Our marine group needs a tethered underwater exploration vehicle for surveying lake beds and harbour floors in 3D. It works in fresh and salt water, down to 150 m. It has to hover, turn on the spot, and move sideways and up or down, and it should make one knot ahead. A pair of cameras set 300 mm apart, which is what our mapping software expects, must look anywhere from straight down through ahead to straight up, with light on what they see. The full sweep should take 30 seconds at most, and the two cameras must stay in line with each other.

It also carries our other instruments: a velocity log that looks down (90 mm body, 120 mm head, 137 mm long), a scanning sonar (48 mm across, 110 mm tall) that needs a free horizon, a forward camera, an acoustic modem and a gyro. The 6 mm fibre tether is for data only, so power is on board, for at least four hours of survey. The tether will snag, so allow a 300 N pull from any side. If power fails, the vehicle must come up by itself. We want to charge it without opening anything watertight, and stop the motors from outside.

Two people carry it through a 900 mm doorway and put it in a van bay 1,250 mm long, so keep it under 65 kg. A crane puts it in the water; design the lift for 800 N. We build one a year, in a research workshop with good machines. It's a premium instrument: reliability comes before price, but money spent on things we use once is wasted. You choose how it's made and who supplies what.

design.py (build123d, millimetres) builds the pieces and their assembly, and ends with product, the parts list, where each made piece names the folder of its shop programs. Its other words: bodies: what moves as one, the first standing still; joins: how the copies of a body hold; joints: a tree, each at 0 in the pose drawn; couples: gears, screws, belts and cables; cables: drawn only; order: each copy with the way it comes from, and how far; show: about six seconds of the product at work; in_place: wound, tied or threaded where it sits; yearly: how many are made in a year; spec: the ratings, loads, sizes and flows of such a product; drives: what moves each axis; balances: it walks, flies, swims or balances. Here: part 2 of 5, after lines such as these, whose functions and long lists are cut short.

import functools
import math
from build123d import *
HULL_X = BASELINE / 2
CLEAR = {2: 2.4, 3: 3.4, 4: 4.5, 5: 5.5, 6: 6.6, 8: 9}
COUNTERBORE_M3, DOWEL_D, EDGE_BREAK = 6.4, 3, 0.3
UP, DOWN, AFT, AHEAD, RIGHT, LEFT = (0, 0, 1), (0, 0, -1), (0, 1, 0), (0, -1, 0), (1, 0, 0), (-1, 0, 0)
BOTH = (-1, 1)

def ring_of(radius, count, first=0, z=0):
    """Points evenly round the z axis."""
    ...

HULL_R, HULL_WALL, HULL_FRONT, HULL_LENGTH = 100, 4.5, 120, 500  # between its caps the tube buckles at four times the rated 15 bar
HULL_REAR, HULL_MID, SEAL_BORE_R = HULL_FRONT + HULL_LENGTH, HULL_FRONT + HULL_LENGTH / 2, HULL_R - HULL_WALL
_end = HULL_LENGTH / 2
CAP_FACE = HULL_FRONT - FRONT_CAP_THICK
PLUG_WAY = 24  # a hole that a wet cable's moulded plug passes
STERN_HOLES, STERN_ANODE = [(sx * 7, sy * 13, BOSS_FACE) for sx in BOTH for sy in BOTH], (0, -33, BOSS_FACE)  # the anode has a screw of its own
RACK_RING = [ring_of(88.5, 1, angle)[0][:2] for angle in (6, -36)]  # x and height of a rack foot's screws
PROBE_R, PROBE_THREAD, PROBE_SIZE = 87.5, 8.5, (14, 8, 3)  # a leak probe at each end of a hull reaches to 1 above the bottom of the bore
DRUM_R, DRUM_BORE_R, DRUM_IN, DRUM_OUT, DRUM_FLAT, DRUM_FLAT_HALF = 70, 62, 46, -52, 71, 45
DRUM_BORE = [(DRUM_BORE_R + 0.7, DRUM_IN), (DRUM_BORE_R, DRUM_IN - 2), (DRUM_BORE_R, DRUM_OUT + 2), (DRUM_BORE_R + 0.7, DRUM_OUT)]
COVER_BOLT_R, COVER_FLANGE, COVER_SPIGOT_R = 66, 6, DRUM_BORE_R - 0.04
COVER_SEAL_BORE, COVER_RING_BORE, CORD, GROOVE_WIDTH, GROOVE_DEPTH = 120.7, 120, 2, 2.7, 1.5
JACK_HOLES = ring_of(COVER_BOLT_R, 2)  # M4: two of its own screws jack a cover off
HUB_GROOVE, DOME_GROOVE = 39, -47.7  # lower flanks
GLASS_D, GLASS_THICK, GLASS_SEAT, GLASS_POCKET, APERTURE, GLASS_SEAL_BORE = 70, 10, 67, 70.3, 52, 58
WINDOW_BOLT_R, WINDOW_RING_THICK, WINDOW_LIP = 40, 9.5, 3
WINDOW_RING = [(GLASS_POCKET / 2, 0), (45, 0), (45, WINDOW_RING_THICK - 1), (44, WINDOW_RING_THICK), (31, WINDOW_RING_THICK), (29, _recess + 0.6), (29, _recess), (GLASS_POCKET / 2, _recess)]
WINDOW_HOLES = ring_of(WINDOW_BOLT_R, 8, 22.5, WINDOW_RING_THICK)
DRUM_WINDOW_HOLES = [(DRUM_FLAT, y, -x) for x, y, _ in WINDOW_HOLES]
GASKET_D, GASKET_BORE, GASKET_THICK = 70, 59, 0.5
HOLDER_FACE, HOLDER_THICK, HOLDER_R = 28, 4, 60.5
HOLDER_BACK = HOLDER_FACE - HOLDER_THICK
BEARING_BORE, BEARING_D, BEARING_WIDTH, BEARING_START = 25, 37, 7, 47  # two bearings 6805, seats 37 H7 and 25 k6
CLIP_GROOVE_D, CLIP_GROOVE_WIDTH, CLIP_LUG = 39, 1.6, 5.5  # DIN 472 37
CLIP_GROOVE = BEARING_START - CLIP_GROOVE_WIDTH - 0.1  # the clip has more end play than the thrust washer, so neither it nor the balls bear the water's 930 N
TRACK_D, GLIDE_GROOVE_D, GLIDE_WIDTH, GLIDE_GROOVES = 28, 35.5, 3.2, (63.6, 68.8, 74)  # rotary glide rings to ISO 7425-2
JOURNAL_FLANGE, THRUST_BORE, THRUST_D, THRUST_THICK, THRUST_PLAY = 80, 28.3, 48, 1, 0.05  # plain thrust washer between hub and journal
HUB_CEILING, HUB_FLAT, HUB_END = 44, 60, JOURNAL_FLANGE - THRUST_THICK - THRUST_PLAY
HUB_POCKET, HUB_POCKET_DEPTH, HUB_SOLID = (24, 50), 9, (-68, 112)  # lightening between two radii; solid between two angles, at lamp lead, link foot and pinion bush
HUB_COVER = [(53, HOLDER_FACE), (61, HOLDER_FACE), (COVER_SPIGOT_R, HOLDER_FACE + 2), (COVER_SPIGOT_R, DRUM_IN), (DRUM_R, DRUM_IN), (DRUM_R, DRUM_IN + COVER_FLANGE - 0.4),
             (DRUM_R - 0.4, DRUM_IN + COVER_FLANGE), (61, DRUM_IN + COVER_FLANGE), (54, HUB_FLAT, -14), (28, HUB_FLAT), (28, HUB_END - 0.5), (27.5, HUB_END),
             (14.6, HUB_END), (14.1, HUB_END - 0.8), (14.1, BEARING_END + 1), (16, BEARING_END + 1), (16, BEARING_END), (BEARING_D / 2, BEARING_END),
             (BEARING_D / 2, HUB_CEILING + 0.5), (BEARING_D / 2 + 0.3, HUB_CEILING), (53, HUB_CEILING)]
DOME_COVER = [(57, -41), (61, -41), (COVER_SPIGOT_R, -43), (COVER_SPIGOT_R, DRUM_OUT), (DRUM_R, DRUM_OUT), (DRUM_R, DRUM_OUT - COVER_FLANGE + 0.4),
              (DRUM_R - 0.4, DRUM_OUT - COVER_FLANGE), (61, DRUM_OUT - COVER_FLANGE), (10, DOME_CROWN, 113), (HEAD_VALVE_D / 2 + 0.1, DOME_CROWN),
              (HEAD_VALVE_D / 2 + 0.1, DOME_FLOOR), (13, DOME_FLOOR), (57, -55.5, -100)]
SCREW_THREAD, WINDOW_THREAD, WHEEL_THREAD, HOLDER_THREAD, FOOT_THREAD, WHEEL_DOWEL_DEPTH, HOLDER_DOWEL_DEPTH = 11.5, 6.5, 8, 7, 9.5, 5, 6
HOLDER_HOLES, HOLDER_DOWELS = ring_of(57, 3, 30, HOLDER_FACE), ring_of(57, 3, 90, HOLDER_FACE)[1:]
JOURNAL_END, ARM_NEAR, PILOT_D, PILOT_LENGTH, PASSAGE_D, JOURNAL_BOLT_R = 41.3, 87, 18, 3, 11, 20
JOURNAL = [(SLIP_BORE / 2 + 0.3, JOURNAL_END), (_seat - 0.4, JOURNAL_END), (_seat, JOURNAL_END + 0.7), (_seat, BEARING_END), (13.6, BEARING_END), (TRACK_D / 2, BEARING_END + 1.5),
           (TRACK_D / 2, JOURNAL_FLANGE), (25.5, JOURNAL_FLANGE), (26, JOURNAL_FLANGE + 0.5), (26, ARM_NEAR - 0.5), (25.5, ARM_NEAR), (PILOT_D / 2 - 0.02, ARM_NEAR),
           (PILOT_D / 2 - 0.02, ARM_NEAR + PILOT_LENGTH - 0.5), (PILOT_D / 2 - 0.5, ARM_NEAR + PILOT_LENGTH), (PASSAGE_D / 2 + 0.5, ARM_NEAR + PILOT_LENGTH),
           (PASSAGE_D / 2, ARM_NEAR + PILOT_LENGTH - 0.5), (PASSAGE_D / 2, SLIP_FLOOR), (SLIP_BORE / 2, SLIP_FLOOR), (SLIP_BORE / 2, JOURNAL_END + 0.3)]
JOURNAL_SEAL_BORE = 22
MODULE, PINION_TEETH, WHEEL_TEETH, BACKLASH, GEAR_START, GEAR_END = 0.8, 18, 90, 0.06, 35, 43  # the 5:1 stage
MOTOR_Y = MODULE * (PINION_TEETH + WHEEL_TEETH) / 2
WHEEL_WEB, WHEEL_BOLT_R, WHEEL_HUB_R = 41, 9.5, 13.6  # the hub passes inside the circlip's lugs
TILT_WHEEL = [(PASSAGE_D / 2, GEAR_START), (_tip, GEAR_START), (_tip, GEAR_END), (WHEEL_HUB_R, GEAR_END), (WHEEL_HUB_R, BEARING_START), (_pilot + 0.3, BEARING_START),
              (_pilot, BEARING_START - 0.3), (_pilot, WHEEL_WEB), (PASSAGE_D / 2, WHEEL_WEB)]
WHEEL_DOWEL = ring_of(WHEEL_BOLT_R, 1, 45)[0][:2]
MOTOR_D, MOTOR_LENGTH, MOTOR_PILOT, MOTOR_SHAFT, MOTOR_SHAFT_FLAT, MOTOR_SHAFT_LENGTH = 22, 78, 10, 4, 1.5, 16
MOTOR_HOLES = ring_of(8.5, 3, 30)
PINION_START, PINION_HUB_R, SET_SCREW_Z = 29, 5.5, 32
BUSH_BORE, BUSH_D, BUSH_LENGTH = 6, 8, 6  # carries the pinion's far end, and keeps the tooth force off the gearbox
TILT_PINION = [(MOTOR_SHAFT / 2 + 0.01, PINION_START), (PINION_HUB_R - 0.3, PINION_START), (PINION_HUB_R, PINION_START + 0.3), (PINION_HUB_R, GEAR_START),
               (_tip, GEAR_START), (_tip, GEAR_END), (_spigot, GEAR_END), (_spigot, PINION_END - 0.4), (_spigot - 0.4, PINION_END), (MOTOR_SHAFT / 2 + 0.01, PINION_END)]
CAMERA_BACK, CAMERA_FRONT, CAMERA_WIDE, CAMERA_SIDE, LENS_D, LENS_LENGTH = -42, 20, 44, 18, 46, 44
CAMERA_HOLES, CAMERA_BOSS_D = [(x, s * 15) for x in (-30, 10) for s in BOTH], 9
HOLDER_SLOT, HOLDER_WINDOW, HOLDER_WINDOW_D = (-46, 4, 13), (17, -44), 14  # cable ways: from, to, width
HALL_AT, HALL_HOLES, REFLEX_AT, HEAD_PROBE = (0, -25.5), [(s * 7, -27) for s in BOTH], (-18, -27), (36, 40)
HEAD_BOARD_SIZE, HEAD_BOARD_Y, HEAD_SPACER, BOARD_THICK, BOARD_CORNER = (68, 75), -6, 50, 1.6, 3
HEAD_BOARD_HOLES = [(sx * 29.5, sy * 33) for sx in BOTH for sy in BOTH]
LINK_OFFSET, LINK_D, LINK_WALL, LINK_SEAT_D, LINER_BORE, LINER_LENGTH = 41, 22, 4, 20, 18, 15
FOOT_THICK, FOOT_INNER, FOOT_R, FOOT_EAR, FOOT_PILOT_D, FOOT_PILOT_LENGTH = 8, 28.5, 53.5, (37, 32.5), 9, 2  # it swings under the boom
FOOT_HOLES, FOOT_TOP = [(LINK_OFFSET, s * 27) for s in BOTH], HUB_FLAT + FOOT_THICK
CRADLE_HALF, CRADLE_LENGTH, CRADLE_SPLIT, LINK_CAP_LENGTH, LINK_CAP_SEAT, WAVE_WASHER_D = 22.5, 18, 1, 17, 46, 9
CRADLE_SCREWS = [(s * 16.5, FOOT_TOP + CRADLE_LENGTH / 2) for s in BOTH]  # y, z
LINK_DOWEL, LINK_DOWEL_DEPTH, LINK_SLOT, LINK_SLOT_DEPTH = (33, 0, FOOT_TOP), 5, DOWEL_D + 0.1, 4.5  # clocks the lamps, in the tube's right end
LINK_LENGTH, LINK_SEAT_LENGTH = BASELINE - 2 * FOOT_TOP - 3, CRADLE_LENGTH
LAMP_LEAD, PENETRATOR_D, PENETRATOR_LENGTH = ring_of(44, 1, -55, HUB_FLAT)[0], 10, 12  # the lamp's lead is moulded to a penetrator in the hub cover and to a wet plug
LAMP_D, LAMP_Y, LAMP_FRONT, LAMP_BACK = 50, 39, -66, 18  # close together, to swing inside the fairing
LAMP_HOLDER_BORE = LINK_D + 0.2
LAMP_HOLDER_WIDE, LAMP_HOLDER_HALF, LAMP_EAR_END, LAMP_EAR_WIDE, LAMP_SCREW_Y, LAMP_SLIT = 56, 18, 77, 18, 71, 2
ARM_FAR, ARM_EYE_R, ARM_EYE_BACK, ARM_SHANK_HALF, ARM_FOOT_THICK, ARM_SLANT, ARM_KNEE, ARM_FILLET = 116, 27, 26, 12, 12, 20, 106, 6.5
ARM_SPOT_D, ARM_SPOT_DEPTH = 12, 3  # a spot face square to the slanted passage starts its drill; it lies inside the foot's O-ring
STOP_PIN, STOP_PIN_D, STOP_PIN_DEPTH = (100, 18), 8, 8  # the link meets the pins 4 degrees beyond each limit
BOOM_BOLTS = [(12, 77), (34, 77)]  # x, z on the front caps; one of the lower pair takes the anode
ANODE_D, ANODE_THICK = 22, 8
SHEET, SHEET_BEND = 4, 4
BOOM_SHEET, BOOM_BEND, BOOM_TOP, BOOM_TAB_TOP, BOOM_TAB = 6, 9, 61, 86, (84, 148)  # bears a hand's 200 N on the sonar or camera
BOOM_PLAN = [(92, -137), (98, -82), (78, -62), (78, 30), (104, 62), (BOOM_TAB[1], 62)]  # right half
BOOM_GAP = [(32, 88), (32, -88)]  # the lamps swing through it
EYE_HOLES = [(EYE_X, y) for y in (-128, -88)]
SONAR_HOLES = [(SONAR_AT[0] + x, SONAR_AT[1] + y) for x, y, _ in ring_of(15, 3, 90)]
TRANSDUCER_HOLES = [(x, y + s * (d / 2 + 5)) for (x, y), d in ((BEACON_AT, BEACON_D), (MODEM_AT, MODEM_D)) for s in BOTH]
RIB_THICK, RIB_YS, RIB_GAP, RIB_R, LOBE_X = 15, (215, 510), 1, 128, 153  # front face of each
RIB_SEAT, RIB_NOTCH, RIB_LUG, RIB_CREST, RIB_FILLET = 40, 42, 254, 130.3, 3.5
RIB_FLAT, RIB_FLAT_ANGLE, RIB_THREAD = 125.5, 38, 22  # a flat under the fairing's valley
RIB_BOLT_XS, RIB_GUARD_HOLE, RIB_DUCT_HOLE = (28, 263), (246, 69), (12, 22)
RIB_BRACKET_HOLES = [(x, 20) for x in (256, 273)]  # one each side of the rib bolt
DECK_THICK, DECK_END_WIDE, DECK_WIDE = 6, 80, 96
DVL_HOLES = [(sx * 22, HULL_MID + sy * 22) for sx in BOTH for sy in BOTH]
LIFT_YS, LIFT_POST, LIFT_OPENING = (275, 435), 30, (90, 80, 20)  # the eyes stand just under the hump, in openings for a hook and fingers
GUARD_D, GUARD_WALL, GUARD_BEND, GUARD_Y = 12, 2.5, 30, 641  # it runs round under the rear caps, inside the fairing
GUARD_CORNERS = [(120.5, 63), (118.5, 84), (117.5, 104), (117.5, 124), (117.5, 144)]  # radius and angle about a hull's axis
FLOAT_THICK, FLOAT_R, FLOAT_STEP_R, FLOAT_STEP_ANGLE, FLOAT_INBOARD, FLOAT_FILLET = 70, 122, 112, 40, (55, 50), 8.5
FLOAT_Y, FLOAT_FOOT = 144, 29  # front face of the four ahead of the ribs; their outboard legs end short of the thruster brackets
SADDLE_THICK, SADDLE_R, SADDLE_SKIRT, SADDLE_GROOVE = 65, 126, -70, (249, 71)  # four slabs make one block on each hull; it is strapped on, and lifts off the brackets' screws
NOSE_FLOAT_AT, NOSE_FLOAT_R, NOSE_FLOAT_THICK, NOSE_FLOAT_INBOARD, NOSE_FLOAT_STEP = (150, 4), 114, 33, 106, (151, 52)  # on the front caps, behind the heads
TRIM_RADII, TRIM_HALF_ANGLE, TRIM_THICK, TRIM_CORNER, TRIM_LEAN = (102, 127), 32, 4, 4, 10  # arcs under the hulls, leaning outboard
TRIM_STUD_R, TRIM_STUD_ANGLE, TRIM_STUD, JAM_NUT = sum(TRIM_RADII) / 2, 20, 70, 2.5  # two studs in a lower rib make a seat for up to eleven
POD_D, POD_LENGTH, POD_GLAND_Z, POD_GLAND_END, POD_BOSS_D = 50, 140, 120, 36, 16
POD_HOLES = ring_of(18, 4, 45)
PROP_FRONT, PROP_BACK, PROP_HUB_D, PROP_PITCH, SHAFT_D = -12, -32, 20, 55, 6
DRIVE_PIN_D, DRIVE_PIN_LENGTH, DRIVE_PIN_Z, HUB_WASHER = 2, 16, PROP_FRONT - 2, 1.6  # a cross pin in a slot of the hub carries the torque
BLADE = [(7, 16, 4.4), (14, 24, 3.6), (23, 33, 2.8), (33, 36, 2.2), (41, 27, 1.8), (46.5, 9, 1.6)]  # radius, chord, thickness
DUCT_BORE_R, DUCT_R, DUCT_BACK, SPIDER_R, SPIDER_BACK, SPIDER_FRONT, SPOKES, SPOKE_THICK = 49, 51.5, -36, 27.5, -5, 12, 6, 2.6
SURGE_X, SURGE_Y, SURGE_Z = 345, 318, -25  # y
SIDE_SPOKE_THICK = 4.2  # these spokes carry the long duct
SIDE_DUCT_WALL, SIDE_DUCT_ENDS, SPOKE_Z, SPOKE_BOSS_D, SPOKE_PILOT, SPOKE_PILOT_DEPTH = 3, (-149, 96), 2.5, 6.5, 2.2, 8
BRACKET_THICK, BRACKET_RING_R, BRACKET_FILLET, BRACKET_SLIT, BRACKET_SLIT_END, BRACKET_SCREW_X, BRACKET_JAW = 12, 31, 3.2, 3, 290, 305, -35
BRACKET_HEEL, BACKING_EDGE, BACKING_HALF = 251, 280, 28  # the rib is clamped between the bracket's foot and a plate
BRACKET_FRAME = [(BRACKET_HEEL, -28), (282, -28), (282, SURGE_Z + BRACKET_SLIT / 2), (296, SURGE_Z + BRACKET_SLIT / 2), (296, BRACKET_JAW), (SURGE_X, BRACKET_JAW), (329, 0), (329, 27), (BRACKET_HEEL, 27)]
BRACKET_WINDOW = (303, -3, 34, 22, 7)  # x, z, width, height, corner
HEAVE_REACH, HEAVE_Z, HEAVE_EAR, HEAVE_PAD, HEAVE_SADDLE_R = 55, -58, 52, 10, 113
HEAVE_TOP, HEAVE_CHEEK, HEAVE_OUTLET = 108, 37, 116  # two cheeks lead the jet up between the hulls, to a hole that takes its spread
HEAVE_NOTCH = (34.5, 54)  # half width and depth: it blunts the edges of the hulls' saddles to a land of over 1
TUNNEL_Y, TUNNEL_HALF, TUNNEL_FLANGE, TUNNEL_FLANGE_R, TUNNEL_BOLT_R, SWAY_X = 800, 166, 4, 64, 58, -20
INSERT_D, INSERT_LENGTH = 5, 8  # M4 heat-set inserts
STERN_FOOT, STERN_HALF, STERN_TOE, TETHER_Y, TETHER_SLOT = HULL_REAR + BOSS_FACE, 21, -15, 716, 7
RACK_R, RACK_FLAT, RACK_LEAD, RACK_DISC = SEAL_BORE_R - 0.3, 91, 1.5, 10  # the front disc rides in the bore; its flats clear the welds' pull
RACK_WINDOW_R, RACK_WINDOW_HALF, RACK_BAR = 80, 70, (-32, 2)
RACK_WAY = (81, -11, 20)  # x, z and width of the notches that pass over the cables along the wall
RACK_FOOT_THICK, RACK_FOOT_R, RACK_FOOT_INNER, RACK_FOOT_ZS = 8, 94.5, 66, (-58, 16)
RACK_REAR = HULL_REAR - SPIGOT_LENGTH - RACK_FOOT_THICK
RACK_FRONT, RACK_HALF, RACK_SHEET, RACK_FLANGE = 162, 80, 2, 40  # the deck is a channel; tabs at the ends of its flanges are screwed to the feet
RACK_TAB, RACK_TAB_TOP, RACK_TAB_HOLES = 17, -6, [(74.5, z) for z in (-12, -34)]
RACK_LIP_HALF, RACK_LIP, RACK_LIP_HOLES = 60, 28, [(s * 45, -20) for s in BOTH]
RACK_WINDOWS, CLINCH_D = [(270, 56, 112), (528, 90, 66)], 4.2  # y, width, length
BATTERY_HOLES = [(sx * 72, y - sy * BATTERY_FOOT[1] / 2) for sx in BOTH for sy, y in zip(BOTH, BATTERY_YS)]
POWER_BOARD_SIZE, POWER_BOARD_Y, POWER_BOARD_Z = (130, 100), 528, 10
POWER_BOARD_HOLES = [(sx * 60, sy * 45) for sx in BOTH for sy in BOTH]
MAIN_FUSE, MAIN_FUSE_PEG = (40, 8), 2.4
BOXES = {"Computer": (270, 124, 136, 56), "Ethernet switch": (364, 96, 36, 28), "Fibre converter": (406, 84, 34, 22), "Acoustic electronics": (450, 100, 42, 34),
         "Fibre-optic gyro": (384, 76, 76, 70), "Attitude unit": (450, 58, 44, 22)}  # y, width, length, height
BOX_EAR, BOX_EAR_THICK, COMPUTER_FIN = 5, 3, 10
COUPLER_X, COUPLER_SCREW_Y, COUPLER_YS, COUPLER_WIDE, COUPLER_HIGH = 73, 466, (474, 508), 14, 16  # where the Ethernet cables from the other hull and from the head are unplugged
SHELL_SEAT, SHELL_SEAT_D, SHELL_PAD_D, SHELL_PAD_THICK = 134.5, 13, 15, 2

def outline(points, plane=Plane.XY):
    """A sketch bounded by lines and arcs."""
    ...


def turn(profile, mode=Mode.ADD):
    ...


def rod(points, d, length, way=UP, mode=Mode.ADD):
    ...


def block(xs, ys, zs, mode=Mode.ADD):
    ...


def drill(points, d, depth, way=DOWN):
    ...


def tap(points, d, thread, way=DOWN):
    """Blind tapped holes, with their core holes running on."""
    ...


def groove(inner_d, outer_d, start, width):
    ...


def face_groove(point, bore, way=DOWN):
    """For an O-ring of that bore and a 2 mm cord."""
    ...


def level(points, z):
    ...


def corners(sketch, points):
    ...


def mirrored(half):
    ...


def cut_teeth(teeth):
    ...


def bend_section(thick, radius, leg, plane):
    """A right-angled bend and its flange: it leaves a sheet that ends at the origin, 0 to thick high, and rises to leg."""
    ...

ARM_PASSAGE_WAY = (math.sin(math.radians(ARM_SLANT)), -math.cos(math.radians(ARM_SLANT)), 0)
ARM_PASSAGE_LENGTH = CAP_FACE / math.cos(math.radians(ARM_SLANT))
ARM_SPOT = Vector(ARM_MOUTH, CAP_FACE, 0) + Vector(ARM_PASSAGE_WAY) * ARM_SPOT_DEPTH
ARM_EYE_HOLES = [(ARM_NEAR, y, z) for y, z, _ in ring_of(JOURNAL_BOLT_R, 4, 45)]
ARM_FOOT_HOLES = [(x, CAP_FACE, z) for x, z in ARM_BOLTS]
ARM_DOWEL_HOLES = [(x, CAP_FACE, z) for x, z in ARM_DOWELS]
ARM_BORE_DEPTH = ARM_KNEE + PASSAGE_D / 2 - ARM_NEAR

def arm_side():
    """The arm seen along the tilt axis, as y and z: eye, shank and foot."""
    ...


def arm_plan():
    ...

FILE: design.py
def make_tilt_arm():
    with BuildPart() as part:
        extrude(arm_plan(), ARM_EYE_R, both=True)
        extrude(Plane.YZ * arm_side(), 2 * ARM_FAR, dir=RIGHT, mode=Mode.INTERSECT)
        eye = (ARM_NEAR, 0, 0)
        drill([eye], PILOT_D, ARM_BORE_DEPTH, RIGHT)
        face_groove(eye, JOURNAL_SEAL_BORE, RIGHT)
        drill([ARM_SPOT], ARM_SPOT_D, 2 * ARM_SPOT_DEPTH, -Vector(ARM_PASSAGE_WAY))
        drill([ARM_SPOT], PASSAGE_D, ARM_PASSAGE_LENGTH - ARM_SPOT_DEPTH, ARM_PASSAGE_WAY)
        drill(ARM_EYE_HOLES, CLEAR[4], ARM_FAR - ARM_NEAR, RIGHT)
        drill(ARM_FOOT_HOLES, CLEAR[5], ARM_FOOT_THICK, AHEAD)
        drill(ARM_DOWEL_HOLES, DOWEL_D + 0.03, ARM_FOOT_THICK, AHEAD)
        for s in BOTH:
            drill([(*STOP_PIN, s * ARM_EYE_R)], STOP_PIN_D, STOP_PIN_DEPTH, (0, 0, -s))
    return part.part


def dowel_holes(points, d, depth, way, tight=0.02):
    """Reamed, in a drilled hole that runs on."""
    drill(points, d - tight, depth, way)
    drill(points, d - 0.2, depth + 0.6, way)


def make_journal():
    with BuildPart() as part:
        turn(JOURNAL)
        drill(ring_of(JOURNAL_BOLT_R, 4, 45, ARM_NEAR), 4, ARM_NEAR - JOURNAL_FLANGE)
        tap(ring_of(WHEEL_BOLT_R, 4, 0, JOURNAL_END), 3, WHEEL_THREAD, UP)
        dowel_holes([(*WHEEL_DOWEL, JOURNAL_END)], DOWEL_D, WHEEL_DOWEL_DEPTH, UP)
    return part.part


@functools.cache
def hub_pocket():
    with BuildSketch() as plan:
        Circle(HUB_POCKET[1])
        Circle(HUB_POCKET[0], mode=Mode.SUBTRACT)
        Polygon((0, 0), *[ring_of(4 * HUB_POCKET[1], 1, angle)[0][:2] for angle in (HUB_SOLID[0], sum(HUB_SOLID) / 2, HUB_SOLID[1])], align=None, mode=Mode.SUBTRACT)
        fillet(plan.vertices(), 6.5)
    return plan.sketch


def make_hub_cover():
    with BuildPart() as part:
        turn(HUB_COVER)
        extrude(Plane.XY.offset(HUB_CEILING) * hub_pocket(), HUB_POCKET_DEPTH, dir=UP, mode=Mode.SUBTRACT)
        groove(COVER_SEAL_BORE, 2 * DRUM_BORE_R, HUB_GROOVE, GROOVE_WIDTH)
        groove(BEARING_D - 1, CLIP_GROOVE_D, CLIP_GROOVE, CLIP_GROOVE_WIDTH)
        for start in GLIDE_GROOVES:
            groove(TRACK_D, GLIDE_GROOVE_D, start, GLIDE_WIDTH)
        drill(ring_of(COVER_BOLT_R, 6, 30, DRUM_IN + COVER_FLANGE), CLEAR[4], COVER_FLANGE)
        drill(level(JACK_HOLES, DRUM_IN + COVER_FLANGE), 4, COVER_FLANGE)
        tap(HOLDER_HOLES, 3, HOLDER_THREAD, UP)
        dowel_holes(HOLDER_DOWELS, DOWEL_D, HOLDER_DOWEL_DEPTH, UP)
        dowel_holes([(0, MOTOR_Y, HUB_CEILING)], BUSH_D, BUSH_LENGTH, UP, 0)
        drill([LAMP_LEAD], PENETRATOR_D, HUB_FLAT - HUB_CEILING)
        drill([(LINK_OFFSET, 0, HUB_FLAT)], FOOT_PILOT_D, FOOT_PILOT_LENGTH + 0.5)
        tap(level(FOOT_HOLES, HUB_FLAT), 4, FOOT_THREAD)
    return part.part


def make_dome_cover():
    with BuildPart() as part:
        turn(DOME_COVER)
        groove(COVER_SEAL_BORE, 2 * DRUM_BORE_R, DOME_GROOVE, GROOVE_WIDTH)
        drill(ring_of(COVER_BOLT_R, 6, 30, DRUM_OUT), CLEAR[4], COVER_FLANGE)
        drill(level(JACK_HOLES, DRUM_OUT), 4, COVER_FLANGE)
    return part.part


@functools.cache
def drum_outline():
    """A circle, drawn out by tangents to the flat for the window."""
    angle = math.atan2(DRUM_FLAT_HALF, DRUM_FLAT) + math.acos(DRUM_R / math.hypot(DRUM_FLAT, DRUM_FLAT_HALF))
    x, y = DRUM_R * math.cos(angle), DRUM_R * math.sin(angle)
    return outline([(DRUM_FLAT, -DRUM_FLAT_HALF), (DRUM_FLAT, DRUM_FLAT_HALF), (x, y), (-DRUM_R, 0, -DRUM_R), (x, -y, -DRUM_R)])


def make_head_drum():
    with BuildPart() as part:
        extrude(Plane.XY.offset(DRUM_OUT) * drum_outline(), DRUM_IN - DRUM_OUT, dir=UP)
        turn([(0, DRUM_IN), *DRUM_BORE, (0, DRUM_OUT)], Mode.SUBTRACT)
        drill([(DRUM_FLAT, 0, 0)], GLASS_POCKET, DRUM_FLAT - GLASS_SEAT, LEFT)
        drill([(DRUM_FLAT, 0, 0)], APERTURE, 20, LEFT)
        face_groove((GLASS_SEAT, 0, 0), GLASS_SEAL_BORE, LEFT)
        tap(DRUM_WINDOW_HOLES, 3, WINDOW_THREAD, LEFT)
        tap(ring_of(COVER_BOLT_R, 6, 30, DRUM_IN), 4, SCREW_THREAD)
        tap(ring_of(COVER_BOLT_R, 6, 30, DRUM_OUT), 4, SCREW_THREAD, UP)
    return part.part


def make_window_ring():
    with BuildPart() as part:
        turn(WINDOW_RING)
        drill(WINDOW_HOLES, CLEAR[3], WINDOW_RING_THICK)
        drill(WINDOW_HOLES, COUNTERBORE_M3, WINDOW_LIP)
    return part.part


def make_window_gasket():
    with BuildPart() as part:
        Cylinder(GASKET_D / 2, GASKET_THICK, align=(Align.CENTER, Align.CENTER, Align.MIN))
        Hole(GASKET_BORE / 2)
    return part.part


def make_tilt_wheel():
    with BuildPart() as part:
        turn(TILT_WHEEL)
        drill(ring_of(WHEEL_BOLT_R, 4, 0, GEAR_START), CLEAR[3], WHEEL_WEB - GEAR_START, UP)
        drill(ring_of(WHEEL_BOLT_R, 4, 0, GEAR_START), COUNTERBORE_M3, 3, UP)
        drill([(*WHEEL_DOWEL, GEAR_START)], DOWEL_D + 0.03, WHEEL_WEB - GEAR_START, UP)
        cut_teeth(WHEEL_TEETH)
    return part.part


def make_tilt_pinion():
    with BuildPart() as part:
        turn(TILT_PINION)
        drill([(-PINION_HUB_R, 0, SET_SCREW_Z)], 3, PINION_HUB_R, RIGHT)
        cut_teeth(PINION_TEETH)
    return part.part


HEAD_SPACERS = [(x, y + HEAD_BOARD_Y) for x, y in HEAD_BOARD_HOLES]
HOLDER_MOTOR_HOLES = [(x, y + MOTOR_Y) for x, y, _ in MOTOR_HOLES]


@functools.cache
def holder_openings():
    start, end, width = HOLDER_SLOT
    with BuildSketch() as plan:
        with Locations(((start + end) / 2, 0)):
            SlotCenterToCenter(end - start, width)
        with Locations(HOLDER_WINDOW, (-HOLDER_WINDOW[0], HOLDER_WINDOW[1])):
            Circle(HOLDER_WINDOW_D / 2)
    return plan.sketch


def make_camera_holder():
    with BuildPart() as part:
        rod([(0, 0, HOLDER_BACK)], 2 * HOLDER_R, HOLDER_THICK)
        rod(level(CAMERA_HOLES, CAMERA_SIDE), CAMERA_BOSS_D, HOLDER_BACK - CAMERA_SIDE)
        extrude(holder_openings(), HOLDER_FACE, dir=UP, mode=Mode.SUBTRACT)
        drill(level(CAMERA_HOLES, HOLDER_FACE) + HOLDER_HOLES, CLEAR[3], HOLDER_FACE)
        drill(HOLDER_DOWELS, DOWEL_D + 0.03, HOLDER_THICK)
        drill([(0, MOTOR_Y, HOLDER_FACE)], MOTOR_PILOT, HOLDER_THICK)
        drill(level(HOLDER_MOTOR_HOLES + HALL_HOLES, HOLDER_FACE), CLEAR[2], HOLDER_THICK)
        drill(level(HEAD_SPACERS + [HEAD_PROBE], HOLDER_FACE), 3, HOLDER_THICK)
    return part.part


def board(size, holes):
    with BuildPart() as part:
        with BuildSketch():
            RectangleRounded(*size, BOARD_CORNER)
            with Locations(*holes):
                Circle(1.6, mode=Mode.SUBTRACT)
        extrude(amount=BOARD_THICK)
    return part.part


def make_head_board():
    return board(HEAD_BOARD_SIZE, HEAD_BOARD_HOLES)


def make_power_board():
    with BuildPart() as part:
        add(board(POWER_BOARD_SIZE, POWER_BOARD_HOLES))
        drill([(*MAIN_FUSE, 0)], MAIN_FUSE_PEG, BOARD_THICK, UP)
    return part.part

@functools.cache
def foot_plan():
    x, y = FOOT_EAR
    with BuildSketch() as plan:
        half = [(FOOT_INNER, CRADLE_HALF), (x, y), (FOOT_R, y)]
        Polygon(*[(a, -b) for a, b in half], *half[::-1], align=None)
        Circle(FOOT_R, mode=Mode.INTERSECT)
    return plan.sketch


@functools.cache
def clamp_half(outer):
    """The foot's cradle, or the cap on it."""
    start, end = (LINK_OFFSET + CRADLE_SPLIT / 2, FOOT_R + 1) if outer else (FOOT_INNER, LINK_OFFSET - CRADLE_SPLIT / 2)
    with BuildSketch() as plan:
        with Locations(((start + end) / 2, 0)):
            Rectangle(end - start, 2 * CRADLE_HALF)
        Circle(FOOT_R, mode=Mode.INTERSECT)
        with Locations((LINK_OFFSET, 0)):
            Circle(LINK_SEAT_D / 2, mode=Mode.SUBTRACT)
    return plan.sketch


def clamp_screws(x):
    return [(x, y, z) for y, z in CRADLE_SCREWS]


def make_link_foot():
    with BuildPart() as part:
        extrude(Plane.XY.offset(HUB_FLAT) * foot_plan(), FOOT_THICK, dir=UP)
        extrude(Plane.XY.offset(FOOT_TOP) * clamp_half(False), CRADLE_LENGTH, dir=UP)
        rod([(LINK_OFFSET, 0, HUB_FLAT)], FOOT_PILOT_D - 0.05, FOOT_PILOT_LENGTH, DOWN)
        chamfer(part.edges().group_by(Axis.Z)[0], 0.5)
        drill(level(FOOT_HOLES, HUB_FLAT), CLEAR[4], FOOT_THICK, UP)
        drill(clamp_screws(FOOT_INNER), 4, LINK_OFFSET - FOOT_INNER, RIGHT)
        dowel_holes([LINK_DOWEL], DOWEL_D, LINK_DOWEL_DEPTH, DOWN)
    return part.part


def make_link_cap():
    with BuildPart() as part:
        extrude(Plane.XY.offset(CRADLE_SCREWS[0][1]) * clamp_half(True), LINK_CAP_LENGTH / 2, both=True)
        drill(clamp_screws(LINK_CAP_SEAT), CLEAR[4], LINK_CAP_SEAT - LINK_OFFSET, LEFT)
        drill(clamp_screws(LINK_CAP_SEAT), WAVE_WASHER_D + 0.5, FOOT_R - LINK_CAP_SEAT, RIGHT)
    return part.part


_end, _shoulder = LINK_LENGTH / 2, LINK_LENGTH / 2 - LINK_SEAT_LENGTH
LINK_TUBE = [(LINK_D / 2 - LINK_WALL, -_end), (LINER_BORE / 2 - 0.5, -_end), (LINER_BORE / 2, 0.5 - _end), (LINER_BORE / 2, -_shoulder), (LINK_D / 2, -_shoulder),
             (LINK_D / 2, _shoulder), (LINK_SEAT_D / 2, _shoulder), (LINK_SEAT_D / 2, _end - 0.5), (LINK_SEAT_D / 2 - 0.5, _end), (LINK_D / 2 - LINK_WALL, _end)]


def make_link_tube():
    """z toward the right head, x down."""
    with BuildPart() as part:
        turn(LINK_TUBE)
        block((-LINK_D, LINK_D), (-LINK_SLOT / 2, LINK_SLOT / 2), (LINK_LENGTH / 2 - LINK_SLOT_DEPTH, LINK_LENGTH), Mode.SUBTRACT)
        drill([(LINK_D / 2, 0, 0)], CLEAR[4], LINK_D, LEFT)
    return part.part


@functools.cache
def lamp_holder_plan():
    with BuildSketch() as plan:
        SlotCenterToCenter(2 * LAMP_Y, LAMP_HOLDER_WIDE, rotation=90)
        Rectangle(LAMP_EAR_WIDE, 2 * LAMP_EAR_END)
        fillet(plan.vertices().filter_by(lambda v: LAMP_Y + 1 < abs(v.Y) < LAMP_EAR_END - 1 and abs(v.X) > 1), 5.5)
    return plan.sketch


def make_lamp_holder():
    with BuildPart() as part:
        extrude(lamp_holder_plan(), LAMP_HOLDER_HALF, both=True)
        drill([(0, s * LAMP_Y, LAMP_HOLDER_HALF) for s in BOTH], LAMP_D + 0.04, 2 * LAMP_HOLDER_HALF)
        drill([(-LAMP_HOLDER_WIDE / 2, 0, 0)], LAMP_HOLDER_BORE, LAMP_HOLDER_WIDE, RIGHT)
        drill([(0, 0, 0)], CLEAR[4], LAMP_HOLDER_HALF, UP)
        drill([(0, 0, 0)], 4, LAMP_HOLDER_HALF)
        for s in BOTH:
            drill([(0, s * LAMP_SCREW_Y, 0)], CLEAR[4], LAMP_EAR_WIDE, RIGHT)
            drill([(0, s * LAMP_SCREW_Y, 0)], 4, LAMP_EAR_WIDE, LEFT)
            block((-LAMP_SLIT / 2, LAMP_SLIT / 2), (s * LAMP_Y, s * 2 * LAMP_EAR_END), (-LAMP_D, LAMP_D), Mode.SUBTRACT)
    return part.part


# ---------------------------------------------------------------- frame
BOOM_UNDER, BOOM_BEND_Y = BOOM_TOP - BOOM_SHEET, CAP_FACE - BOOM_SHEET - BOOM_BEND
BOOM_TAB_HOLES = [(s * (HULL_X - x), z) for s in BOTH for x, z in BOOM_BOLTS]


@functools.cache
def boom_plan():
    half = BOOM_PLAN + [(BOOM_TAB[1], BOOM_BEND_Y), (BOOM_TAB[0], BOOM_BEND_Y), (BOOM_TAB[0], BOOM_GAP[0][1])] + BOOM_GAP
    with BuildSketch() as plan:
        Polygon(*mirrored(half), align=None)
        fillet(corners(plan, mirrored(BOOM_PLAN + BOOM_GAP)), 8)
    return plan.sketch


def make_sensor_boom():
    with BuildPart() as part:
        extrude(Plane.XY.offset(BOOM_UNDER) * boom_plan(), BOOM_SHEET, dir=UP)
        for x in (BOOM_TAB[0], -BOOM_TAB[1]):
            extrude(bend_section(BOOM_SHEET, BOOM_BEND, BOOM_TAB_TOP - BOOM_UNDER, Plane((x, BOOM_BEND_Y, BOOM_UNDER), AFT, RIGHT)), BOOM_TAB[1] - BOOM_TAB[0], dir=RIGHT)
        drill([(x, CAP_FACE, z) for x, z in BOOM_TAB_HOLES], CLEAR[6], BOOM_SHEET, AHEAD)  # wide, for the scatter of the hulls' spacing
        drill(level(EYE_HOLES + SONAR_HOLES, BOOM_TOP), CLEAR[4], BOOM_SHEET)
        drill(level(TRANSDUCER_HOLES, BOOM_TOP), 4, BOOM_SHEET)
    return part.part


RIB_FACE_HOLES = [([(s * x, z) for x, z in points for s in BOTH], d) for points, d in ((RIB_BRACKET_HOLES, CLEAR[5]), ([RIB_GUARD_HOLE], CLEAR[8]), ([RIB_DUCT_HOLE], CLEAR[5]))]
RIB_BOLT_HOLES = [(s * x, RIB_GAP / 2, 0) for x in RIB_BOLT_XS for s in BOTH]
RIB_SHELL_HOLES, RIB_SHELL_THREAD = [(s * LOBE_X, RIB_CREST, 0) for s in BOTH], 18
TRIM_HOLES = [ring_of(TRIM_STUD_R, 1, s * TRIM_STUD_ANGLE)[0] for s in BOTH]
RIB_STUD_HOLES = [(s * (HULL_X + x), z, RIB_THICK / 2) for s in BOTH for t in BOTH for z, x, _ in ring_of(TRIM_STUD_R, 1, TRIM_LEAN + t * TRIM_STUD_ANGLE)]


@functools.cache
def rib_outline(upper):
    """Half a pair of spectacles, as x and height."""
    with BuildSketch() as plan:
        with Locations((LOBE_X, 0), (-LOBE_X, 0)):
            Circle(RIB_R)
            Rectangle(SHELL_PAD_D + 3, RIB_CREST, align=(Align.CENTER, Align.MIN))
        Rectangle(2 * LOBE_X, RIB_SEAT, align=(Align.CENTER, Align.MIN))
        with Locations((0, RIB_SEAT)):
            Rectangle(2 * RIB_NOTCH, RIB_R, align=(Align.CENTER, Align.MIN), mode=Mode.SUBTRACT)
        with Locations(*[(s * (RIB_LUG + RIB_R / 2), RIB_SEAT) for s in BOTH]):
            Rectangle(RIB_R, RIB_R, align=(Align.CENTER, Align.MIN), mode=Mode.SUBTRACT)
        with Locations(*[Pos(s * LOBE_X, 0) * Rot(0, 0, s * RIB_FLAT_ANGLE) * Pos(0, RIB_FLAT) for s in BOTH]):
            Rectangle(RIB_R / 2, 10, align=(Align.CENTER, Align.MIN), mode=Mode.SUBTRACT)
        with Locations((HULL_X, 0), (-HULL_X, 0)):
            Circle(HULL_R, mode=Mode.SUBTRACT)
        with Locations((0, RIB_GAP / 2)):
            Rectangle(8 * RIB_R, 2 * RIB_R, align=(Align.CENTER, Align.MAX), mode=Mode.SUBTRACT)
        offset(amount=RIB_FILLET)
        offset(amount=-RIB_FILLET)
        if upper:  # open notches for the side thrusters' cables
            with Locations(*[(s * (RIB_GUARD_HOLE[0] + RIB_THICK), RIB_GUARD_HOLE[1]) for s in BOTH]):
                SlotCenterToCenter(2 * RIB_THICK, CLEAR[8], mode=Mode.SUBTRACT)
    return plan.sketch


def rib(upper):
    with BuildPart() as part:
        extrude(rib_outline(upper), RIB_THICK / 2, both=True)
        for points, d in RIB_FACE_HOLES[:1 if upper else 3]:
            drill(level(points, RIB_THICK / 2), d, RIB_THICK)
        if upper:
            drill(RIB_BOLT_HOLES, CLEAR[5], RIB_SEAT, AFT)
        else:
            tap(RIB_BOLT_HOLES, 5, RIB_THREAD, AFT)
            drill(RIB_STUD_HOLES, 5, RIB_THICK)
        tap(RIB_SHELL_HOLES, 6, RIB_SHELL_THREAD, AHEAD)
    return part.part


def make_upper_rib():
    return rib(True)


def make_lower_rib():
    return rib(False)


@functools.cache
def trim_weight_plan():
    """About the hull's axis, x through its middle."""
    with BuildSketch() as plan:
        Circle(TRIM_RADII[1])
        Circle(TRIM_RADII[0], mode=Mode.SUBTRACT)
        Polygon((0, 0), *[ring_of(2 * TRIM_RADII[1], 1, s * TRIM_HALF_ANGLE)[0][:2] for s in BOTH], align=None, mode=Mode.INTERSECT)
        fillet(plan.vertices().filter_by(lambda v: abs(v.Y) > 1), TRIM_CORNER)
        with Locations(*TRIM_HOLES):
            Circle(CLEAR[5] / 2, mode=Mode.SUBTRACT)
    return plan.sketch


def make_trim_weight():
    with BuildPart() as part:
        extrude(trim_weight_plan(), TRIM_THICK, dir=UP)
    return part.part


@functools.cache
def hull_float_section():
    """A saddle, as x and height; the step on its outboard side is the way for the thruster's cable."""
    step = Pos(HULL_X, 0) * Rot(0, 0, FLOAT_STEP_ANGLE)
    with BuildSketch() as plan:
        with Locations((LOBE_X, 0)):
            Circle(FLOAT_R)
        with Locations(step):
            Rectangle(2 * FLOAT_R, 2 * FLOAT_R, align=(Align.MIN, Align.MAX), mode=Mode.SUBTRACT)
        with Locations((HULL_X, 0)):
            Circle(FLOAT_STEP_R)
            Circle(HULL_R + 0.1, mode=Mode.SUBTRACT)
        (x, z), far = FLOAT_INBOARD, 3 * FLOAT_R
        Polygon((x, z), (HULL_X, z), (HULL_X, FLOAT_FOOT), (far, FLOAT_FOOT), (far, far), (x, far), align=None, mode=Mode.INTERSECT)
        fillet(corners(plan, [tuple((step * Pos(FLOAT_STEP_R, 0)).position)[:2]]), FLOAT_FILLET)
    return plan.sketch


def make_hull_float():
    with BuildPart() as part:
        extrude(hull_float_section(), FLOAT_THICK / 2, both=True)
    return part.part


@functools.cache
def saddle_float_section():
    """As x and height, with a skirt down the outboard side and a groove for the thruster's cable."""
    with BuildSketch() as plan:
        with Locations((LOBE_X, 0)):
            Circle(SADDLE_R)
        with Locations((HULL_X, 0)):
            Circle(HULL_R, mode=Mode.SUBTRACT)
        (x, z), far, flank = FLOAT_INBOARD, 3 * SADDLE_R, HULL_X + HULL_R
        Polygon((x, z), (HULL_X, z), (HULL_X, 0), (flank, 0), (flank, SADDLE_SKIRT), (far, SADDLE_SKIRT), (far, far), (x, far), align=None, mode=Mode.INTERSECT)
        SlotCenterPoint(Vector(SADDLE_GROOVE) + Vector(16, 12), SADDLE_GROOVE, 2 * FLOAT_FILLET, mode=Mode.SUBTRACT)
    return plan.sketch


def make_saddle_float():
    with BuildPart() as part:
        extrude(saddle_float_section(), SADDLE_THICK / 2, both=True)
    return part.part


@functools.cache
def nose_float_section():
    """As x and height; it leaves arm, boom and anode free."""
    with BuildSketch() as plan:
        with Locations(NOSE_FLOAT_AT):
            Circle(NOSE_FLOAT_R)
        (x, z), far = NOSE_FLOAT_STEP, 3 * NOSE_FLOAT_R
        Polygon((NOSE_FLOAT_INBOARD, -far), (far, -far), (far, far), (x, far), (x, z), (NOSE_FLOAT_INBOARD, z), align=None, mode=Mode.INTERSECT)
        fillet(corners(plan, [NOSE_FLOAT_STEP]), 4.5)
        with Locations((HULL_X - BOOM_BOLTS[0][0], -BOOM_BOLTS[0][1])):
            Circle(ANODE_D / 2 + 4, mode=Mode.SUBTRACT)
    return plan.sketch


def make_nose_float():
    with BuildPart() as part:
        extrude(nose_float_section(), NOSE_FLOAT_THICK / 2, both=True)
    return part.part


DECK_BOLTS = [(s * RIB_BOLT_XS[0], y + RIB_THICK / 2) for y in RIB_YS for s in BOTH]


@functools.cache
def deck_plan():
    with BuildSketch() as plan:
        with Locations((0, HULL_MID)):
            RectangleRounded(DECK_END_WIDE - 8, RIB_YS[1] + RIB_THICK - RIB_YS[0], 3)
            RectangleRounded(DECK_WIDE, RIB_YS[1] - RIB_YS[0] - 3 * RIB_THICK, 20)
            Circle(PLUG_WAY / 2, mode=Mode.SUBTRACT)
        with Locations(*[(0, y) for y in LIFT_YS]):
            Circle(CLEAR[8] / 2, mode=Mode.SUBTRACT)
    return plan.sketch


def make_centre_deck():
    with BuildPart() as part:
        extrude(deck_plan(), DECK_THICK, dir=UP)
        drill(level(DECK_BOLTS + DVL_HOLES, DECK_THICK), CLEAR[5], DECK_THICK)
    return part.part


GUARD_START = RIB_YS[1] + RIB_THICK
GUARD_THREAD = 16


def guard_corners():
    """From the left rib aft, in chords round under each rear cap, and forward to the right rib."""
    x, z = RIB_GUARD_HOLE
    round_cap = [ring_of(radius, 1, angle)[0] for radius, angle in GUARD_CORNERS]
    right = [(x, GUARD_START, -z), (x, GUARD_Y, -z)] + [(HULL_X + out, GUARD_Y, -down) for out, down, _ in round_cap]
    return [Vector(-x, y, z) for x, y, z in right] + [Vector(p) for p in right[::-1]]


def make_guard():
    points = guard_corners()
    edges, start = [], points[0]
    for before, corner, after in zip(points, points[1:], points[2:]):
        back, on = (before - corner).normalized(), (after - corner).normalized()
        reach = GUARD_BEND / math.tan(math.radians(back.get_angle(on)) / 2)
        edges += [Edge.make_line(start, corner + back * reach), Edge.make_tangent_arc(corner + back * reach, -back, corner + on * reach)]
        start = corner + on * reach
    with BuildPart() as part:
        with BuildSketch(Plane(points[0], z_dir=AFT)):
            Circle(GUARD_D / 2)
            Circle(GUARD_D / 2 - GUARD_WALL, mode=Mode.SUBTRACT)
        sweep(path=Wire(edges + [Edge.make_line(start, points[-1])]))
        drill([points[0], points[-1]], 8, GUARD_THREAD, AFT)
    return part.part


STERN_BEND_Y = STERN_FOOT + SHEET + SHEET_BEND
TUNNEL_HOLES = ring_of(TUNNEL_BOLT_R, 2)  # top and bottom: with four screws out the tunnel comes away, and each bracket is the handle of its cap


@functools.cache
def stern_web():
    """The bracket's web, as y and z."""
    with BuildSketch() as web:
        half = [(STERN_BEND_Y, STERN_HALF), (TETHER_Y + 16, STERN_HALF), (TUNNEL_Y - TUNNEL_BOLT_R / 2, TUNNEL_BOLT_R - 6)]
        Polygon(*[(y, -z) for y, z in half], *half[::-1], align=None)
        with Locations((TUNNEL_Y, 0)):
            Circle(TUNNEL_FLANGE_R + 2)
            Circle(DUCT_BORE_R, mode=Mode.SUBTRACT)
            with Locations(*[(y, x) for x, y, _ in TUNNEL_HOLES]):
                Circle(CLEAR[4] / 2, mode=Mode.SUBTRACT)
        with Locations((TETHER_Y, 0)):
            Circle(6.2, mode=Mode.SUBTRACT)
            Rectangle(TETHER_SLOT, 2 * STERN_HALF, align=(Align.CENTER, Align.MIN), mode=Mode.SUBTRACT)  # the tether is laid in from the edge
    return web.sketch


def make_stern_bracket():
    """For the right side: x from the hull's axis."""
    outer = TUNNEL_HALF - HULL_X + SHEET
    with BuildPart() as part:
        extrude(Plane.YZ.offset(outer) * stern_web(), SHEET, dir=LEFT)
        extrude(bend_section(SHEET, SHEET_BEND, outer - STERN_TOE, Plane((outer, STERN_BEND_Y, 0), AHEAD, DOWN)), STERN_HALF, both=True)
        drill([(x, STERN_FOOT, z) for x, z, _ in STERN_HOLES], CLEAR[5], SHEET, AFT)
    return part.part


# ---------------------------------------------------------------- thrusters
BRACKET_HOLES = [(x, s * z) for x, z in RIB_BRACKET_HOLES for s in BOTH]
BRACKET_ARM_TOP = BRACKET_WINDOW[1] - BRACKET_WINDOW[3] / 2


@functools.cache
def bracket_outline():
    """An open frame of two arms and a ring, as x and z."""
    with BuildSketch() as plan:
        Polygon(*BRACKET_FRAME, align=None)
        with Locations((SURGE_X, SURGE_Z)):
            Circle(BRACKET_RING_R)
        with Locations(BRACKET_WINDOW[:2]):
            RectangleRounded(*BRACKET_WINDOW[2:], mode=Mode.SUBTRACT)
        with Locations((SURGE_X, SURGE_Z)):
            Circle(BRACKET_RING_R)
        offset(amount=BRACKET_FILLET)
        offset(amount=-BRACKET_FILLET)
    return plan.sketch


def make_thruster_bracket():
    with BuildPart() as part:
        extrude(bracket_outline(), BRACKET_THICK / 2, both=True)
        drill([(SURGE_X, SURGE_Z, BRACKET_THICK / 2)], POD_D + 0.04, BRACKET_THICK)
        block((BRACKET_SLIT_END, SURGE_X), (SURGE_Z - BRACKET_SLIT / 2, SURGE_Z + BRACKET_SLIT / 2), (-BRACKET_THICK, BRACKET_THICK), Mode.SUBTRACT)
        drill(level(BRACKET_HOLES, BRACKET_THICK / 2), 5, BRACKET_THICK)
        drill([(BRACKET_SCREW_X, SURGE_Z, 0)], CLEAR[4], SURGE_Z - BRACKET_JAW, AHEAD)
        drill([(BRACKET_SCREW_X, SURGE_Z, 0)], 4, BRACKET_ARM_TOP - SURGE_Z + 1, AFT)
    return part.part


@functools.cache
def backing_plan():
    with BuildSketch() as plan:
        with Locations((BACKING_EDGE, 0)):
            RectangleRounded(BACKING_EDGE - HULL_X, 2 * BACKING_HALF, 4, align=(Align.MAX, Align.CENTER))
        with Locations((HULL_X, 0)):
            Circle(BRACKET_HEEL - HULL_X, mode=Mode.SUBTRACT)
        with Locations(*BRACKET_HOLES):
            Circle(CLEAR[5] / 2, mode=Mode.SUBTRACT)
    return plan.sketch


def make_backing_plate():
    with BuildPart() as part:
        extrude(backing_plan(), SHEET / 2, both=True)
    return part.part


def spider(reach=DUCT_BORE_R + 1, thick=SPOKE_THICK):
    """The cup that takes a pod's tail, and its spokes."""
    with BuildSketch(Plane.XY.offset(SPIDER_BACK)) as spokes:
        with PolarLocations((SPIDER_R - 1 + reach) / 2, SPOKES):
            Rectangle(reach - SPIDER_R + 1, thick)
    extrude(spokes.sketch, SPIDER_FRONT - SPIDER_BACK - 2, dir=UP)
    seat = POD_D / 2 + 0.25
    turn([(POD_BOSS_D / 2 + 0.25, SPIDER_BACK), (SPIDER_R, SPIDER_BACK), (SPIDER_R, SPIDER_FRONT), (seat + 0.8, SPIDER_FRONT), (seat, SPIDER_FRONT - 1), (seat, 0), (POD_BOSS_D / 2 + 0.25, 0)])
    drill(POD_HOLES, CLEAR[3], -SPIDER_BACK)


SPOKE_TIP, SIDE_DUCT_R = DUCT_BORE_R - 0.15, DUCT_BORE_R + SIDE_DUCT_WALL
SPOKE_WAYS = [Vector(way) for way in ring_of(1, SPOKES)]


def on_spoke(way, radius):
    return [way * radius + Vector(0, 0, SPOKE_Z)]


def make_side_spider():
    with BuildPart() as part:
        spider(SPOKE_TIP, SIDE_SPOKE_THICK)
        for way in SPOKE_WAYS:
            rod(on_spoke(way, SPOKE_TIP), SPOKE_BOSS_D, SPOKE_PILOT_DEPTH + 2, -way)
            drill(on_spoke(way, SPOKE_TIP), SPOKE_PILOT, SPOKE_PILOT_DEPTH, -way)
    return part.part


def make_side_duct():
    with BuildPart() as part:
        rod([(0, 0, SIDE_DUCT_ENDS[0])], 2 * SIDE_DUCT_R, SIDE_DUCT_ENDS[1] - SIDE_DUCT_ENDS[0])
        Hole(DUCT_BORE_R)
        for way in SPOKE_WAYS:
            drill(on_spoke(way, SIDE_DUCT_R), CLEAR[3], 2 * SIDE_DUCT_WALL, -way)
    return part.part


HEAVE_HOLES = [(s * RIB_DUCT_HOLE[0], HEAVE_REACH, -RIB_DUCT_HOLE[1] - HEAVE_Z) for s in BOTH]


def make_heave_duct():
    with BuildPart() as part:
        turn([(DUCT_BORE_R, DUCT_BACK), (DUCT_R, DUCT_BACK), (DUCT_R, HEAVE_TOP), (DUCT_BORE_R, HEAVE_TOP)])
        block((-22, 22), (HEAVE_REACH - HEAVE_PAD, HEAVE_REACH), (HEAVE_EAR - 32, HEAVE_EAR))
        drill([(s * HULL_X, -HULL_R, -HEAVE_Z) for s in BOTH], 2 * HEAVE_SADDLE_R, 2 * HULL_R, AFT)
        for s in BOTH:
            block((s * HEAVE_CHEEK, s * HULL_R), (-HULL_R, HULL_R), (-HEAVE_Z, HEAVE_TOP), Mode.SUBTRACT)
        with BuildSketch(Plane.YZ.offset(-DUCT_R)):
            with Locations((0, -HEAVE_Z)):
                Ellipse(*HEAVE_NOTCH)
                Rectangle(2 * HEAVE_NOTCH[0], HEAVE_TOP, align=(Align.CENTER, Align.MIN))
        extrude(amount=2 * DUCT_R, mode=Mode.SUBTRACT)
        spider()
        drill(HEAVE_HOLES, CLEAR[5], HEAVE_PAD, AHEAD)
    return part.part


def make_tunnel():
    start, end = -TUNNEL_HALF - SWAY_X, TUNNEL_HALF - SWAY_X
    with BuildPart() as part:
        turn([(DUCT_BORE_R, start), (TUNNEL_FLANGE_R, start), (TUNNEL_FLANGE_R, start + TUNNEL_FLANGE), (DUCT_R, start + TUNNEL_FLANGE), (DUCT_R, end - TUNNEL_FLANGE),
              (TUNNEL_FLANGE_R, end - TUNNEL_FLANGE), (TUNNEL_FLANGE_R, end), (DUCT_BORE_R, end)])
        spider()
        for z, way in ((start, UP), (end, DOWN)):
            rod(level(TUNNEL_HOLES, z), 2 * INSERT_D, INSERT_LENGTH + 1, way)
            drill(level(TUNNEL_HOLES, z), INSERT_D, INSERT_LENGTH + 1, way)
        drill([(0, 0, POD_GLAND_Z)], PLUG_WAY, TUNNEL_FLANGE_R, AHEAD)
    return part.part


def make_tunnel_mouth():
    """Its end follows the fairing's flank; y is aft."""
    with BuildPart() as part:
        turn([(DUCT_BORE_R, 0), (TUNNEL_FLANGE_R, 0), (TUNNEL_FLANGE_R, TUNNEL_FLANGE), (DUCT_R, TUNNEL_FLANGE), (DUCT_R, 100), (DUCT_BORE_R, 100)])
        with Locations(Pos(0, 0, -26) * Rot(90 - 25, 0, 0)):
            Cylinder(85, 400, mode=Mode.INTERSECT)
        drill(TUNNEL_HOLES, CLEAR[4], TUNNEL_FLANGE, UP)
    return part.part


def propeller(hand):
    middle = (PROP_FRONT + PROP_BACK) / 2
    with BuildPart() as blade:
        for radius, chord, thick in BLADE:
            with BuildSketch(Plane.YZ.offset(radius)):
                with Locations((0, middle)):
                    SlotOverall(chord, thick, rotation=hand * math.degrees(math.atan2(PROP_PITCH, 2 * math.pi * radius)))
        loft()
    with BuildPart() as part:
        rod([(0, 0, PROP_BACK)], PROP_HUB_D, PROP_FRONT - PROP_BACK)
        chamfer(part.edges().filter_by(GeomType.CIRCLE), 1)
        with PolarLocations(0, 2):
            add(blade.part)
        drill([(0, 0, PROP_FRONT)], SHAFT_D + 0.2, PROP_FRONT - PROP_BACK)
        block([s * (DRIVE_PIN_D + 0.1) / 2 for s in BOTH], [s * (DRIVE_PIN_LENGTH + 0.4) / 2 for s in BOTH], (DRIVE_PIN_Z - DRIVE_PIN_D, PROP_FRONT), Mode.SUBTRACT)
    return part.part


def make_right_propeller():
    return propeller(1)


def make_left_propeller():
    return propeller(-1)


# ---------------------------------------------------------------- racks
@functools.cache
def rack_windows():
    with BuildSketch() as plan:
        Circle(RACK_WINDOW_R)
        Rectangle(2 * RACK_WINDOW_HALF, 2 * RACK_R, mode=Mode.INTERSECT)
        with Locations((0, sum(RACK_BAR) / 2)):
            Rectangle(2 * RACK_R, RACK_BAR[1] - RACK_BAR[0], mode=Mode.SUBTRACT)
        fillet(plan.vertices().filter_by(lambda v: min(abs(v.Y - y) for y in RACK_BAR) < 0.01), 5)
    return plan.sketch


@functools.cache
def rack_disc_outline():
    x, z, wide = RACK_WAY
    with BuildSketch() as plan:
        Circle(RACK_R)
        Rectangle(2 * RACK_FLAT, 3 * RACK_R, mode=Mode.INTERSECT)
        with Locations(*[(s * (x + wide), z) for s in BOTH]):
            RectangleRounded(2 * wide, wide, 4.5, mode=Mode.SUBTRACT)
    return plan.sketch


def make_rack_disc():
    with BuildPart() as part:
        extrude(rack_disc_outline(), RACK_DISC, dir=UP)
        turn([(RACK_R + 1, RACK_DISC - RACK_LEAD - 1), (RACK_R + 1, RACK_DISC), (RACK_R - RACK_LEAD, RACK_DISC)], Mode.SUBTRACT)
        extrude(rack_windows(), RACK_DISC, dir=UP, mode=Mode.SUBTRACT)
        drill(level(RACK_LIP_HOLES, RACK_DISC), CLEAR[4], RACK_DISC)
        drill([(0, -PROBE_R, RACK_DISC)], 3, RACK_DISC)
    return part.part


@functools.cache
def rack_foot_plan():
    with BuildSketch() as plan:
        Circle(RACK_FOOT_R)
        with Locations((RACK_FOOT_INNER, RACK_FOOT_ZS[0])):
            Rectangle(RACK_FOOT_R, RACK_FOOT_ZS[1] - RACK_FOOT_ZS[0], align=(Align.MIN, Align.MIN), mode=Mode.INTERSECT)
        fillet(plan.vertices().filter_by(lambda v: abs(v.Y) > 1), 3)
    return plan.sketch


def make_rack_foot():
    with BuildPart() as part:
        extrude(rack_foot_plan(), RACK_FOOT_THICK / 2, both=True)
        drill(level(RACK_RING, RACK_FOOT_THICK / 2), CLEAR[4], RACK_FOOT_THICK)
        drill(level(RACK_TAB_HOLES, RACK_FOOT_THICK / 2), 4, RACK_FOOT_THICK)
    return part.part


def box_holes(name):
    y, width = BOXES[name][:2]
    return [(s * (width / 2 + BOX_EAR), y) for s in BOTH]


COUPLER_HOLES = [(s * COUPLER_X, COUPLER_SCREW_Y) for s in BOTH]
RACK_NUT_HOLES = [p for name in BOXES for p in box_holes(name)] + COUPLER_HOLES
RACK_STANDOFFS = [(x, y + POWER_BOARD_Y) for x, y in POWER_BOARD_HOLES]
RACK_BENDS = (RACK_FRONT + 2 * RACK_SHEET, RACK_REAR - 2 * RACK_SHEET)


@functools.cache
def rack_deck_plan():
    with BuildSketch() as plan:
        with Locations((0, sum(RACK_BENDS) / 2)):
            Rectangle(2 * RACK_HALF, RACK_BENDS[1] - RACK_BENDS[0])
        for y, wide, long in RACK_WINDOWS:
            with Locations((0, y)):
                RectangleRounded(wide, long, 10, mode=Mode.SUBTRACT)
        with Locations(*BATTERY_HOLES):
            Circle(CLEAR[4] / 2, mode=Mode.SUBTRACT)
    return plan.sketch


def make_rack_deck():
    (front, rear), bend = RACK_BENDS, functools.partial(bend_section, RACK_SHEET, RACK_SHEET)
    with BuildPart() as part:
        extrude(rack_deck_plan(), RACK_SHEET, dir=DOWN)
        extrude(bend(RACK_LIP, Plane((0, front, 0), AHEAD, RIGHT)), RACK_LIP_HALF, both=True)
        for s in BOTH:
            extrude(bend(RACK_FLANGE, Plane((s * RACK_HALF, front, 0), (s, 0, 0), (0, s, 0))), rear - front, dir=AFT)
            extrude(bend(RACK_TAB, Plane((s * (RACK_HALF + 2 * RACK_SHEET), rear, RACK_TAB_TOP), AFT, (0, 0, s))), RACK_FLANGE + RACK_TAB_TOP, dir=DOWN)
            drill([(s * x, RACK_REAR, z) for x, z in RACK_TAB_HOLES], CLEAR[4], RACK_SHEET, AHEAD)
        drill([(x, RACK_FRONT, z) for x, z in RACK_LIP_HOLES], CLEAR[4], RACK_SHEET, AFT)
        drill(level(RACK_NUT_HOLES + RACK_STANDOFFS, 0), CLINCH_D, RACK_SHEET)
    return part.part


# ---------------------------------------------------------------- bought parts
def hexagon(across, z, height, mode=Mode.ADD):
    with BuildSketch(Plane.XY.offset(z)) as flats:
        RegularPolygon(across / 2, 6, major_radius=False)
    extrude(flats.sketch, height, dir=UP, mode=mode)


def turned(profile):
    with BuildPart() as part:
        turn(profile)
    return part.part


def sleeve(bore, d, start, end):
    return turned([(bore / 2, start), (d / 2, start), (d / 2, end), (bore / 2, end)])


def shank(d, length):
    return [(0, -length), (0.38 * d, -length), (d / 2, 0.12 * d - length), (d / 2, 0)]


@functools.cache
def make_cap_screw(d, length):
    """ISO 4762"""
    head, key = {2: (3.8, 1.5), 3: (5.5, 2.5), 4: (7, 3), 5: (8.5, 4), 8: (13, 6)}[d]
    with BuildPart() as part:
        turn(shank(d, length) + [(head / 2, 0), (head / 2, 0.9 * d), (head / 2 - 0.08 * d, d), (0, d)])
        hexagon(key, 0.45 * d, d, Mode.SUBTRACT)
    return part.part


@functools.cache
def make_button_screw(d, length):
    """ISO 7380"""
    head, high, key = {4: (7.6, 2.2, 2.5), 6: (10.5, 3.3, 4)}[d]
    with BuildPart() as part:
        turn(shank(d, length) + [(head / 2, 0), (head / 2, 0.15 * high), (0.62 * key, high, -0.55 * head), (0, high)])
        hexagon(key, 0.4 * high, d, Mode.SUBTRACT)
    return part.part

def make_tapping_screw():
    """Pan head, 2.9 x 9.5"""
    with BuildPart() as part:
        turn([(0, -9.5), (0.3, -9.5), (1.45, -7.2), (1.45, 0), (2.75, 0), (2.75, 1.4), (1.8, 2.4, -1.2), (0, 2.4)])
        hexagon(2, 1, 2, Mode.SUBTRACT)
    return part.part


def make_set_screw():
    """ISO 4026 M3x4"""
    with BuildPart() as part:
        turn(shank(3, 4) + [(0, 0)])
        hexagon(1.5, -1.5, 2, Mode.SUBTRACT)
    return part.part
